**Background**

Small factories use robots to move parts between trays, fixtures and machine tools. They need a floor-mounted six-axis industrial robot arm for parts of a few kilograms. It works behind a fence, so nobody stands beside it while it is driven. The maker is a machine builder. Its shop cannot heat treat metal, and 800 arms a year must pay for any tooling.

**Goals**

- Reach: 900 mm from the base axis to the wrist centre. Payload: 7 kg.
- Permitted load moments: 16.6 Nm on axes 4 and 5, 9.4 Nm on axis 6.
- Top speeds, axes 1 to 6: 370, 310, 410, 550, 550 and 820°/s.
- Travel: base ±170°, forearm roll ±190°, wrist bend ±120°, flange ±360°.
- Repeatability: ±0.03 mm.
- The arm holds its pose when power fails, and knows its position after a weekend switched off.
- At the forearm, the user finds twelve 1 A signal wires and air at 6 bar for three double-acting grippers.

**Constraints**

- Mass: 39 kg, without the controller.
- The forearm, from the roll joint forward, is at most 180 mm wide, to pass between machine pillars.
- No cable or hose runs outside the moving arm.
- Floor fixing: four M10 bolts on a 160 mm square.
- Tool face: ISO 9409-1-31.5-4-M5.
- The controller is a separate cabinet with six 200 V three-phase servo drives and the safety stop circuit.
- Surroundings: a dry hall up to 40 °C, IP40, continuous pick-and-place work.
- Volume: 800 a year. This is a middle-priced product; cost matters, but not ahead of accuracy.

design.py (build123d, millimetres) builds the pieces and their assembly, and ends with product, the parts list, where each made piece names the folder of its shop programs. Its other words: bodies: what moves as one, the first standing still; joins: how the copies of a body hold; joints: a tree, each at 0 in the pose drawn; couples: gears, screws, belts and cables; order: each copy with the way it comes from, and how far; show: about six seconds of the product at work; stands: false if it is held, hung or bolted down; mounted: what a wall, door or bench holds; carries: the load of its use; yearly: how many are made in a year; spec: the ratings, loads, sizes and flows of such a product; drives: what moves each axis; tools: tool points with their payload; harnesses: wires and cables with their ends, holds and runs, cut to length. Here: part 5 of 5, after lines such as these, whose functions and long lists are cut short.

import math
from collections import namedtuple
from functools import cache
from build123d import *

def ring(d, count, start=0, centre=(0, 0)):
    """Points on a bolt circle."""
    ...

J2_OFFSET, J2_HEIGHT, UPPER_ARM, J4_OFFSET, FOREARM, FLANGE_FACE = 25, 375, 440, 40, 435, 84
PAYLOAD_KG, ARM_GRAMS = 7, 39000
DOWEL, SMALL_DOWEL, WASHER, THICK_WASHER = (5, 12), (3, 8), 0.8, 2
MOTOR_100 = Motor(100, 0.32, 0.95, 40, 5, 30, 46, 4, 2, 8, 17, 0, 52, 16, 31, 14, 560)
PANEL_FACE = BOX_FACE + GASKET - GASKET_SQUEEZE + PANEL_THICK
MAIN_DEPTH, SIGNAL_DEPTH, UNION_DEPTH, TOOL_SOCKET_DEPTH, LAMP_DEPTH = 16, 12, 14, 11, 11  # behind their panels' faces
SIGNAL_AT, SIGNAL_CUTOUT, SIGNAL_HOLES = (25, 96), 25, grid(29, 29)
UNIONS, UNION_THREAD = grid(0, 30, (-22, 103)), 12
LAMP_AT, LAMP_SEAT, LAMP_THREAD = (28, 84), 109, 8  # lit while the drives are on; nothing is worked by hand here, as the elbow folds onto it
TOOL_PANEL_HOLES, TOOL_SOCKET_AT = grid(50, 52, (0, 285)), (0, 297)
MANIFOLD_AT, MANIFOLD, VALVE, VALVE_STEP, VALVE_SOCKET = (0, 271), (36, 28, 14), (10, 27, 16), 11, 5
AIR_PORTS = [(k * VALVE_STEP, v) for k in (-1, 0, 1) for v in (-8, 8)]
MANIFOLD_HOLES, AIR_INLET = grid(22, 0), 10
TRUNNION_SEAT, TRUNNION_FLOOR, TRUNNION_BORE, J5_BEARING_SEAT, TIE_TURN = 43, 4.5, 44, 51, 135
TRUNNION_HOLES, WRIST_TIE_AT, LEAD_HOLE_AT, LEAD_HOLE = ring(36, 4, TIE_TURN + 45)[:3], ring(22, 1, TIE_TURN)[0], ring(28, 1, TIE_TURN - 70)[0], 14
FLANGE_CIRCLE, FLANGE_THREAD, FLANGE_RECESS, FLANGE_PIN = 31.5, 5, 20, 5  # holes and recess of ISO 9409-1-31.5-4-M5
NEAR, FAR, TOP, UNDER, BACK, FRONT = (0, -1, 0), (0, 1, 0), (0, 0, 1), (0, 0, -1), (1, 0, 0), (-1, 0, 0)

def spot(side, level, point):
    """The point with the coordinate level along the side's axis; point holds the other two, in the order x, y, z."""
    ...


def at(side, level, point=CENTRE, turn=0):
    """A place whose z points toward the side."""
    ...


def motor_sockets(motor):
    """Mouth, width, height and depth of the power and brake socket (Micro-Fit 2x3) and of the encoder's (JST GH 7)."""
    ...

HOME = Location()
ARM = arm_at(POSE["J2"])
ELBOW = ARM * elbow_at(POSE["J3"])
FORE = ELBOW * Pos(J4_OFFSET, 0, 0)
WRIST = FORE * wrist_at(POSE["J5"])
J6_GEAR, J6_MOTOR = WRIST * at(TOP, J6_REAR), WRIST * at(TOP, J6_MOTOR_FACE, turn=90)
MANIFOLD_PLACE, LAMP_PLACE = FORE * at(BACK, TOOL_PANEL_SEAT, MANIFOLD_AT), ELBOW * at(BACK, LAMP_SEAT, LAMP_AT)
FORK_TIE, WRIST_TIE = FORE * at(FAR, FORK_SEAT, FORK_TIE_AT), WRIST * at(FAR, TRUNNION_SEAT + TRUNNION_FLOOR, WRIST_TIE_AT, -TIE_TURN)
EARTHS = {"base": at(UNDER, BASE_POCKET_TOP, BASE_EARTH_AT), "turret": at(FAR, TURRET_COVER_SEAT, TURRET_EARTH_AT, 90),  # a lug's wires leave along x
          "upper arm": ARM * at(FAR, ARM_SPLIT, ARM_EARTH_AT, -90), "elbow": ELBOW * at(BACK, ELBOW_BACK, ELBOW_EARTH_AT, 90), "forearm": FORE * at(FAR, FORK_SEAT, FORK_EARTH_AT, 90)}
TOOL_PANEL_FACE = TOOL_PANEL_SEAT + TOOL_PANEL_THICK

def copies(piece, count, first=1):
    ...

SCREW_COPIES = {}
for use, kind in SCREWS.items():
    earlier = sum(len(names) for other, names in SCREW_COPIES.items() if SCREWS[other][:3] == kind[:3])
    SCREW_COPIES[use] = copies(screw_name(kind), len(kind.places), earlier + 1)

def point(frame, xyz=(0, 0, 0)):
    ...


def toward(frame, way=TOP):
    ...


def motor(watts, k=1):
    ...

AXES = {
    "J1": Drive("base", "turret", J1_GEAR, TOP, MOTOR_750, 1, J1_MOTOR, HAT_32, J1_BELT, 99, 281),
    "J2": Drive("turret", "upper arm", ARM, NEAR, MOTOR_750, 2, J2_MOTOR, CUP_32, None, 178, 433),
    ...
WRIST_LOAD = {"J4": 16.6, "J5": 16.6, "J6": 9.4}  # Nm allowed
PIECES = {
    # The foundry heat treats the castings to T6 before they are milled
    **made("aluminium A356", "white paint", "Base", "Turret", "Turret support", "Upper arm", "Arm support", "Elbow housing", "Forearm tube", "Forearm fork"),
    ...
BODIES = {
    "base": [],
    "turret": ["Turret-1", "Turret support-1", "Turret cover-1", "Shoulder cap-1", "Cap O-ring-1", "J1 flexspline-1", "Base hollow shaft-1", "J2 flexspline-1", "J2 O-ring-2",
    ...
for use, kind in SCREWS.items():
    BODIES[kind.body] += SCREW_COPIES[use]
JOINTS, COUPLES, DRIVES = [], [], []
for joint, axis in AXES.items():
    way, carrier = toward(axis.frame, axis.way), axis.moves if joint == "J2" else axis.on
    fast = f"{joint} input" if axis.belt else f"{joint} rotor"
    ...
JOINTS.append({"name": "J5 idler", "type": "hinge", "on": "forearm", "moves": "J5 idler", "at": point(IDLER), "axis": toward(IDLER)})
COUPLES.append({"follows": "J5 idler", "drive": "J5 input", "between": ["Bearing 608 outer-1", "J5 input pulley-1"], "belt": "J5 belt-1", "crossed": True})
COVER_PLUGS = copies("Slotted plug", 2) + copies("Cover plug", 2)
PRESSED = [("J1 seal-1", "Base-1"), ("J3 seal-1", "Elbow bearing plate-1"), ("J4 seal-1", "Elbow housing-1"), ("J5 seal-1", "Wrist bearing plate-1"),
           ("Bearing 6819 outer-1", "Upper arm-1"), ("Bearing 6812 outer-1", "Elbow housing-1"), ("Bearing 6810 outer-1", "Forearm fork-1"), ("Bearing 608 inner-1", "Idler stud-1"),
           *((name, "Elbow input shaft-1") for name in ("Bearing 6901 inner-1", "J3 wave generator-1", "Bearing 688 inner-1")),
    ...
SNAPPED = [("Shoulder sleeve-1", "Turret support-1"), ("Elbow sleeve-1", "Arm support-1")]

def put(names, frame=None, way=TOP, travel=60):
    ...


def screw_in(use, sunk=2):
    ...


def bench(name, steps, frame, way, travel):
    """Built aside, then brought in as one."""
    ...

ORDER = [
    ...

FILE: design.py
    put(["Turret cover-1", "Arm cover-1", "Cable cover-1"], HOME, FAR), screw_in("turret cover"), screw_in("arm cover"), screw_in("cable cover"),
    put(COVER_PLUGS, HOME, FAR), put("Cap O-ring-1", HOME, NEAR),
    # J2 gets its oil here, by a tube through the ear's hole, before the cap goes on; the cap's plug lies below the cup's bore and drains only the cap
    put(["Shoulder cap-1", "Elbow cap-1", "Arm panel-1", "Belt cover-1"], HOME, NEAR), screw_in("shoulder cap"), screw_in("shoulder plug"),
    screw_in("elbow cap"), screw_in("elbow plug"), screw_in("arm panel"), screw_in("belt cover"), put(copies("Screw cap", 2), HOME, NEAR),
    *bench("elbow cover", [put("Elbow cover-1"), put("Drive lamp-1", ELBOW, BACK), put("Lamp nut-1", ELBOW, FRONT)], ELBOW, BACK, 20), screw_in("elbow cover", 16),
]

# ---------------------------------------------------------------- wiring
# The controller is a cabinet of its own on 230 V; its stop circuit cuts the drives and lets the brakes close. Through the main connector come:
#   200 V three-phase, from one servo drive for each motor: J1 and J2 4.2 A, J3 2.6 A, J4 and J5 1.4 A, J6 0.9 A; three times that at peak.
#   Each motor's phases are twisted in a screened cable, whose drain is its earth core, so that the screen is earthed at both ends
#   24 V, from one output for each brake: J1 and J2 0.4 A, the others 0.3 A; 24 V 10 mA for the lamp.
#   The brakes are released singly by a hold-to-run key at the cabinet, outside the fence
#   5 V 0.15 A and a serial pair for each encoder, whose screen is earthed in the cabinet; 24 V 20 mA from one output for each valve coil
# The battery board gives each encoder 3.6 V 20 uA. The user's twelve 1 A wires run from the base to the forearm.
# One air union feeds the valves at 6 bar, and the other takes their exhaust.
# Protective earth runs from the connector's own earth contact from lug to lug, 0.07 ohm to the forearm; each motor has an earth core besides, 0.09 ohm to the wrist.
# Arm and forearm harness part under the arm cover, so that the arm support comes off. A service loop lets the connector panel be laid down behind the base.
# Across the joints the wires lie loose and greased, so that each twists by itself; they are tied with every axis in the middle of its range.
MOTOR_WIRE = {750: (0.5, 4, 4.2, 0.4), 400: (0.34, 3.5, 2.6, 0.3), 150: (0.14, 2.9, 1.4, 0.3), 100: (0.14, 2.9, 0.9, 0.3)}  # mm2, the cable's diameter, motor amps, brake amps
POWER_CORES = {"U": "red", "V": "white", "W": "black", "PE": "green-yellow", "BRAKE+": "yellow", "BRAKE-": "blue"}
COLOURS = ("brown", "blue", "white", "green", "pink", "yellow", "black", "grey", "red", "violet", "orange", "white-brown")
SIGNAL, FINE = "AWG26 flex PTFE", "AWG28 flex PTFE"


def end(copy, by, frame, xyz, out, row=None, **words):
    return {"on": copy, "by": by, "at": point(frame, xyz), "out": toward(frame, out), **({"row": toward(frame, row)} if row else {}), **words}


def tie(copy, frame, xyz, along=TOP, **words):
    return {"tie": copy, "at": point(frame, xyz), "along": toward(frame, along), **words}


def breakout(frame, xyz, along=TOP):
    return {"at": point(frame, xyz), "along": toward(frame, along)}


def led(frame, *points):
    return [point(frame, p) for p in points]


def solder_cups(copy, frame, d):
    """The twelve contacts at the back of a round socket."""
    cups = ring(d, 9) + ring(d / 3, 3)
    return end(copy, "solder", frame, (0, 0, 0), TOP, pins={str(k + 1): point(frame, (*p, 0)) for k, p in enumerate(cups)})


def motor_ends(joint, **words):
    axis = AXES[joint]
    brake, sockets = motor(axis.motor.watts, axis.copy)[1], zip(("power", "encoder"), ("Micro-Fit 2x3", "JST GH 7"), motor_sockets(axis.motor))
    return {f"{joint} {name}": end(brake, plug, axis.place, socket[0], BACK, FAR, **words) for name, plug, socket in sockets}


def earth_lug(link, **words):
    return end(SCREW_COPIES[f"{link} earth"][0], "ring M4", EARTHS[link], (0, 0, WASHER), BACK, TOP, **words)


def motor_cores(joint):
    """Net, wire and amps of a motor's thirteen cores: power, brake, encoder supply, serial pair, battery, screen."""
    *_, amps, brake_amps = MOTOR_WIRE[AXES[joint].motor.watts]
    power = [(f"{joint} {net}", POWER_CORES[net], amps) for net in "UVW"] + [("PE", f"{POWER_CORES['PE']} 0.5 mm2", 0)]
    brake = [(f"{joint} {net}", f"{SIGNAL} {POWER_CORES[net]}", brake_amps) for net in ("BRAKE+", "BRAKE-")]
    encoder = [(f"{joint} +5V", f"{SIGNAL} red", 0.15), (f"{joint} 0V", f"{SIGNAL} black", 0.15), (f"{joint} DATA+", "blue", 0.02), (f"{joint} DATA-", "white", 0.02)]
    return power + brake + encoder + [("BAT+", f"{FINE} orange", 0.001), ("BAT-", f"{FINE} grey", 0.001), ("SCREEN", "green", 0)]


def connect(harness, joint, sources, sinks):
    """Adds a motor's cores between two lists of thirteen pins; the phases and the serial pair are screened cables, each with a drain wire."""
    size, d, *_ = MOTOR_WIRE[AXES[joint].motor.watts]
    cores = [[net, a, b, wire, amps] for (net, wire, amps), a, b in zip(motor_cores(joint), sources, sinks)]
    phases, pair = cores[:4], [core for core in cores if "DATA" in core[0] or core[0] == "SCREEN"]
    harness["wires"] += [core for core in cores if core not in phases + pair]
    harness["cables"] += [cable(f"4x{size} screened PTFE 600 V robot cable", d, phases), cable("2x0.14 screened twisted pair robot cable", 2, pair)]


def cable(kind, d, wires):
    start, finish = (pin.split(".")[0] for pin in wires[0][1:3])
    return {"kind": kind, "d": d, "from": start, "to": finish, "cores": [[net, a.split(".")[1], b.split(".")[1], colour, amps] for net, a, b, colour, amps in wires]}


def pins(name, count, first=1):
    return [f"{name}.{k}" for k in range(first, first + count)]


Inline = namedtuple("Inline", "kind harnesses body frame place way")  # a plug pair; the first harness leaves it along way
INLINE = {
    "leg power": Inline("Micro-Fit 2x10", ("Arm", "Forearm"), "upper arm", ARM, (14, 76, 255), UNDER),
    "leg encoders": Inline("DF11 2x11", ("Arm", "Forearm"), "upper arm", ARM, (1, 87, 255), UNDER),
    "leg signals": Inline("DF11 2x12", ("Arm", "Forearm"), "upper arm", ARM, (29, 87, 255), UNDER),
    "leg air 1": Inline("fitting", ("Arm", "Forearm"), "upper arm", ARM, (-9, 76, 265), UNDER),  # straight push-in unions
    "leg air 2": Inline("fitting", ("Arm", "Forearm"), "upper arm", ARM, (38, 76, 265), UNDER),
    "wrist power": Inline("Micro-Fit 2x3", ("Forearm", "Wrist"), "forearm", FORE, (-32, 0, 272), NEAR),
    "wrist encoder": Inline("PicoBlade 8", ("Forearm", "Wrist"), "forearm", FORE, (-36, 0, 286), NEAR),
    "tool A": Inline("PicoBlade 5", ("Forearm", "Tool"), "forearm", FORE, (8, -8, 292), NEAR),
    "tool B": Inline("PicoBlade 7", ("Forearm", "Tool"), "forearm", FORE, (6, -8, 284), NEAR),
    "lamp plug": Inline("PicoBlade 2", ("Forearm", "Lamp"), "elbow", ELBOW * Rot(0, 0, 90), (34, -96, 38), UNDER),
}
SUPPORT_ON, FORK_ON = SCREW_COPIES["elbow earth"][0], SCREW_COPIES["forearm earth"][0]


def inline(harness, other, **words):
    """A harness's halves of the plug pairs that join it to the other."""
    return {name: {"by": p.kind, "at": point(p.frame, p.place), "out": toward(p.frame, Vector(p.way) * (1 if p.harnesses[0] == harness else -1)),
                   "row": toward(p.frame, BACK), "mates": f"{other}.{name}", "body": p.body, **words} for name, p in INLINE.items() if {harness, other} == set(p.harnesses)}


def tool_wires(sources, sinks):
    return [[f"TOOL {k + 1}", a, b, f"{FINE} {colour}", 1] for k, (a, b, colour) in enumerate(zip(sources, sinks, COLOURS))]


def valve_wires(sources, sinks):
    return [[f"VALVE {k or '24V'}", a, b, f"{SIGNAL} {colour}", 0.02 if k else 0.06] for k, (a, b, colour) in enumerate(zip(sources, sinks, COLOURS))]


def lamp_wires(sources, sinks):
    return [[net, a, b, f"{SIGNAL} {colour}", 0.01] for net, a, b, colour in zip(("LAMP+", "LAMP-"), sources, sinks, ("violet", "white"))]


def hoses(source, sink):
    return [{"kind": "PU hose 4x2.5", "d": 4, "from": f"{source} {k}", "to": f"{sink} {k}"} for k in (1, 2)]


def earth_wires(*chain):
    return [["PE", a, b, "AWG18 flex PTFE green-yellow"] for a, b in zip(chain, chain[1:])]


TOOL_PINS, WRIST_PINS = pins("tool A", 5) + pins("tool B", 7), pins("wrist power", 6) + pins("wrist encoder", 7)
LEG_TOOL, LEG_VALVES, LEG_LAMP, LEG_EARTH = pins("leg signals", 12), pins("leg signals", 7, 13), pins("leg signals", 2, 20), "leg power.19"
SERVICE_LOOP = [(22, 127, 120), (-15, 127, 118), (-44, 127, 88), (-48, 116, 48)]  # an arch behind the connector panel
J1_COIL = [(-42, -38, 42), (-4, -54, 42), (30, -34, 48), (28, -4, 64), (8, 4, 90)]  # loose turns take the twist: in the base,
J4_COIL = [(*p, 170 + 5 * k) for k, p in enumerate(ring(76, 5, 110))]  # in the forearm tube,
J5_COIL = [spot(FAR, y, ring(d, 1, TIE_TURN + (k + 1) * (430 - TIE_TURN) / 5)[0]) for k, (d, y) in enumerate(((28, 57), (36, 61), (48, 64), (54, 65), (58, 65)))]  # and round the trunnion
ARM_HARNESS = {
    "name": "Arm", "after": SCREW_COPIES["upper arm earth"][0],
    "ends": {
        "main": end("Connector panel-1", "heavy-duty 72", HOME, (22, PANEL_FACE - MAIN_DEPTH, 34), NEAR, drawn="Main connector-1", amps=10, fitted_in_place=True),
        "signal": solder_cups("Signal socket-1", at(NEAR, PANEL_FACE - SIGNAL_DEPTH, SIGNAL_AT), 12),
        "battery": {"board": "Battery board-1", "ref": "J1"},
        "main earth": end("Main connector-1", "ferrule", HOME, (-36, PANEL_FACE - MAIN_DEPTH, 40), NEAR),
        **{f"{link} earth": earth_lug(link) for link in ("base", "turret", "upper arm")},
        **{f"union {k + 1}": end(f"Air union-{k + 1}", "fitting", HOME, (x, PANEL_FACE - UNION_DEPTH, z), NEAR) for k, (x, z) in enumerate(UNIONS)},
        **motor_ends("J1"), **motor_ends("J2"), **motor_ends("J3"), **inline("Arm", "Forearm", after=SUPPORT_ON, fitted_in_place=True),
    },
    "holds": {
        "panel": breakout(HOME, (46, 127, 92)), "box": breakout(HOME, (-42, 80, 30), NEAR), "base": tie("Tall bracket-1", HOME, (-54, 0, 44), NEAR),
        "turret": tie("Harness bracket-1", HOME, (-9.7, 102.5, 302)), "shoulder": tie("Harness bracket-2", ARM, (16, 42.5, 115)),
        "arm": breakout(ARM, (16, 42.5, 150)), "tail": breakout(ARM, (16, 54, 192), (0, 0.5, 1)),
    },
    "runs": [
        ["main", 85, *led(HOME, (34, 123, 46)), "panel"],
        ["main earth", 135, *led(HOME, (-20, 132, 36), (14, 134, 46), (40, 136, 64)), "panel"],
        ["signal", 75, *led(HOME, (22, 141, 85), (30, 138, 70), (42, 133, 74)), "panel"],
        ["union 1", 120, *led(HOME, (-12, 138, 78), (12, 141, 66), (36, 138, 68)), "panel"],
        ["union 2", 145, *led(HOME, (-16, 138, 104), (0, 142, 78), (20, 143, 64), (40, 136, 70)), "panel"],
        {"via": ["panel", 205, *led(HOME, *SERVICE_LOOP), "box"], "cover": "ties"},
        ["J1 power", 168, *led(HOME, (8, 141, 48), (-4, 132, 26), (-30, 110, 25)), "box"],
        ["J1 encoder", 105, *led(HOME, (-16, 134, 48), (-30, 115, 33)), "box"],
        ["battery", 170, *led(HOME, (-30, 148, 135), (-54, 128, 108), (-54, 104, 56)), "box"],
        ["base earth", 135, *led(HOME, (-40, 30, 13), (-34, 70, 13), (-40, 104, 18)), "box"],
        ["box", 84, "base"],
        ["base", 516, *led(HOME, *J1_COIL, (0, 0, 115), (0, 0, 230), (-3, 30, 260), (-6, 75, 260), (-9, 98, 274)), "turret"],
        ["turret", 219, *led(HOME, (-12, 103, 345), (-28, 103, 378)), *led(ARM, (0, 78, 33), (4, 54, 52)), "shoulder"],
        ["turret", 72, *led(HOME, (-2, 103, 276), (18, 100, 272)), "turret earth"],
        ["shoulder", 35, "arm"],
        ["arm", 165, *led(ARM, (4, 30, 170), (-4, 18, 145), (-10, 30, 90)), "J2 encoder"],
        ["arm", 200, *led(ARM, (26, 24, 174), (34, 0, 148), (18, 26, 90)), "J2 power"],
        ["arm", 80, "J3 power"],
        ["arm", 80, "J3 encoder"],
        ["arm", 95, *led(ARM, (28, 50, 172), (40, 60, 150)), "upper arm earth"],
        ["arm", 45, "tail"],
        ["tail", 65, "leg power"], ["tail", 75, "leg encoders"], ["tail", 75, "leg signals"], ["tail", 85, "leg air 1"], ["tail", 85, "leg air 2"],
    ],
    "wires": [["PE", "main earth.1", "base earth.1", "1.5 mm2 green-yellow"], *earth_wires("base earth.1", "turret earth.1", "upper arm earth.1", LEG_EARTH),
              *lamp_wires(pins("main", 2, 61), LEG_LAMP), *valve_wires(pins("main", 7, 63), LEG_VALVES), *tool_wires(pins("signal", 12), LEG_TOOL)],
    "cables": hoses("union", "leg air"),
}

FOREARM_HARNESS = {
    "name": "Forearm", "after": SUPPORT_ON,
    "ends": {
        **inline("Forearm", "Arm"), **inline("Forearm", "Lamp"), **inline("Forearm", "Tool"), **inline("Forearm", "Wrist"),
        "elbow earth": earth_lug("elbow"), "forearm earth": earth_lug("forearm", after=FORK_ON),
        "valves": end("Valve block-1", "JST GH 8", MANIFOLD_PLACE, (0, VALVE_SOCKET, -MANIFOLD[2] - VALVE[2] - 5), UNDER, BACK),
        **{f"port {k + 1}": end("Valve block-1", "fitting", MANIFOLD_PLACE, (side[0] * MANIFOLD[0] / 2, 0, -AIR_INLET), side) for k, side in enumerate((FRONT, BACK))},
        **motor_ends("J4"), **motor_ends("J5", after="@J5 motor"),
    },
    "holds": {
        "leg": tie("Harness bracket-3", ARM, (13, 83, 318)), "elbow": tie("J4 motor plate-1", ELBOW, (51, 0, 16)),
        "tube": tie("Harness bracket-4", FORE, (0, 24.5, 219)), "fork": breakout(FORE, (-4, 17, 252), (-0.2, -0.4, 1)),
    },
    "runs": [
        ["leg power", 58, "leg"], ["leg encoders", 65, "leg"], ["leg signals", 65, "leg"], ["leg air 1", 62, "leg"], ["leg air 2", 61, "leg"],
        ["leg", 280, *led(ARM, (4, 92, 400), (0, 62, 440)), *led(ELBOW, (8, 20, -16), (38, 2, -24)), "elbow"],
        ["elbow", 130, *led(ELBOW, (48, 20, 42), (56, 40, 22)), "J4 power"],
        ["elbow", 100, *led(ELBOW, (50, 18, 36), (62, 36, 18)), "J4 encoder"],
        ["elbow", 125, *led(ELBOW, (52, 27, 44), (76, 32, 22), (90, 34, 14)), "lamp plug"],
        ["elbow", 125, *led(ELBOW, (50, 20, 34), (62, 32, 0), (84, 30, -14)), "elbow earth"],
        ["elbow", 425, *led(FORE, (0, 0, 72), (0, 0, 130), (0, 0, 152), *J4_COIL), "tube"],
        ["tube", 35, "fork"],
        ["fork", 125, *led(FORE, (4, 36, 285), (30, 54, 310)), "forearm earth"],
        ["fork", 42, "J5 power"],
        ["fork", 53, "J5 encoder"],
        ["fork", 75, "valves"],
        ["fork", 95, *led(FORE, (-8, -22, 276), (2, -32, 290)), "tool A"],
        ["fork", 85, *led(FORE, (-8, -22, 270), (2, -30, 282)), "tool B"],
        ["fork", 105, *led(FORE, (0, -4, 270), (-6, -28, 270), (-28, -26, 272)), "wrist power"],
        ["fork", 105, *led(FORE, (-14, -22, 272), (-28, -30, 284)), "wrist encoder"],
        ["fork", 118, *led(FORE, (4, -24, 268), (30, -38, 271)), "port 1"],
        ["fork", 110, *led(FORE, (4, 26, 270), (30, 38, 271)), "port 2"],
    ],
    "wires": [*earth_wires(LEG_EARTH, "elbow earth.1", "forearm earth.1"),
              *lamp_wires(LEG_LAMP, pins("lamp plug", 2)), *valve_wires(LEG_VALVES, pins("valves", 7)), *tool_wires(LEG_TOOL, TOOL_PINS)],
    "cables": hoses("leg air", "port"),
}
J6_LEADS = J6_MOTOR * at(BACK, MOTOR_100.frame / 2 + 1, (0, -MOTOR_100.stator - MOTOR_100.brake / 2))
WRIST_HARNESS = {
    "name": "Wrist", "after": "@J5 motor",
    "ends": {**inline("Wrist", "Forearm"),
             "J6": end("Brake 100 W-1", "lead", J6_LEADS, (0, 0, 0), (-2, 0, 1), pins={str(k + 1): point(J6_LEADS, (*p, 0)) for k, p in enumerate(ring(5, 9) + ring(2, 4))})},
    "holds": {"wrist": tie("Tie mount-2", WRIST_TIE, (0, 0, 7.2), NEAR), "leg": tie("Tie mount-1", FORK_TIE, (0, 0, 7.2), NEAR), "window": breakout(FORE, (-30, 58, 312))},
    "runs": [["wrist power", 70, "window"], ["wrist encoder", 70, "window"],
             ["J6", 74, *led(WRIST, spot(FAR, TRUNNION_SEAT, LEAD_HOLE_AT)), "wrist", 218, *led(WRIST, *J5_COIL), "leg", 51, "window"]],
    "wires": [], "cables": [],
}
LAMP_HARNESS = {
    "name": "Lamp", "after": "Lamp nut-1",
    "ends": {**inline("Lamp", "Forearm"),
             "lamp": end("Drive lamp-1", "solder", ELBOW, (LAMP_SEAT - LAMP_DEPTH + 1, LAMP_AT[0], LAMP_AT[1] - LAMP_THREAD / 2), UNDER, FAR, pitch=2.5)},
    "holds": {},
    "runs": [["lamp", 45, "lamp plug"]],
    "wires": lamp_wires(pins("lamp plug", 2), pins("lamp", 2)),
}
TOOL_HARNESS = {
    "name": "Tool", "after": "Panel nut-3",
    "ends": {**inline("Tool", "Forearm"),
             "socket": solder_cups("Tool socket-1", FORE * at(FRONT, TOOL_PANEL_FACE - TOOL_SOCKET_DEPTH, TOOL_SOCKET_AT), 6)},
    "holds": {},
    "runs": [["socket", 68, *led(FORE, (28, 12, 296), (14, 21, 294)), "tool A"], ["socket", 65, *led(FORE, (26, 10, 293), (12, 18, 287)), "tool B"]],
    "wires": tool_wires(TOOL_PINS, pins("socket", 12)),
}
MOTOR_PINS = {joint: WRIST_PINS if joint == "J6" else pins(f"{joint} power", 6) + pins(f"{joint} encoder", 7) for joint in AXES}
LEG_PINS = {joint: pins("leg power", 6, 6 * k + 1) + pins("leg encoders", 7, 7 * k + 1) for k, joint in enumerate(("J4", "J5", "J6"))}
for k, joint in enumerate(AXES):
    connect(ARM_HARNESS, joint, pins("main", 10, 10 * k + 1) + pins("battery", 2, 2 * k + 1) + pins("main", 1, 70 + k // 2), LEG_PINS.get(joint, MOTOR_PINS[joint]))
for joint, sources in LEG_PINS.items():
    connect(FOREARM_HARNESS, joint, sources, MOTOR_PINS[joint])
connect(WRIST_HARNESS, "J6", WRIST_PINS, pins("J6", 13))

product = {
    "name": "Six-axis industrial robot arm, 900 mm reach, 7 kg payload",
    "yearly": 800,
    "pieces": PIECES,
    "bodies": BODIES,
    "joins": [[a, b, "press"] for a, b in PRESSED] + [[a, b, "snap"] for a, b in SNAPPED],
    "joints": JOINTS,
    "couples": COUPLES,
    "drives": DRIVES,
    "tools": [{"on": "Tool flange-1", "at": point(WRIST, (0, 0, FLANGE_FACE)), "payload_kg": PAYLOAD_KG}],
    "order": ORDER,
    "harnesses": [ARM_HARNESS, FOREARM_HARNESS, WRIST_HARNESS, TOOL_HARNESS, LAMP_HARNESS],
    "stands": False,
    "mounted": ["Base-1"],
    "carries": [{"on": ["Tool flange-1"], "newtons": round(9.81 * PAYLOAD_KG)}],
    "spec": {"grams": ARM_GRAMS, "ip": 40, "mates": [["Tool flange-1", f"PCD {FLANGE_CIRCLE}"], ["Base-1", "holes 160"]],
             "loads": [{"joint": joint, "newton_metres": load} for joint, load in WRIST_LOAD.items()],
             "flows": [{"of": "air", "bar": 6, "bore": 2.5, "in": point(at(FAR, PANEL_FACE + 12, UNIONS[0])), "out": point(MANIFOLD_PLACE, (*AIR_PORTS[0], 2))}]},
    "show": [
        {"move": {"J2": -45, "J3": 165, "J5": -33}, "seconds": 1.4},
        {"move": {"J2": -20, "J3": 175, "J5": -68, "J6": 90}, "seconds": 0.7},
        {"move": {"J2": -55, "J3": 160, "J5": -18}, "seconds": 0.7},
        {"move": {"J1": 175, "J4": 90, "J5": -48, "J6": -180}, "seconds": 1.4},
        {"move": {"J2": -20, "J3": 175, "J4": 0, "J5": -68, "J6": 0}, "seconds": 0.9},
        {"move": {"J1": 0, "J2": 0, "J3": 0, "J5": 0}, "seconds": 1.6},
    ],
}
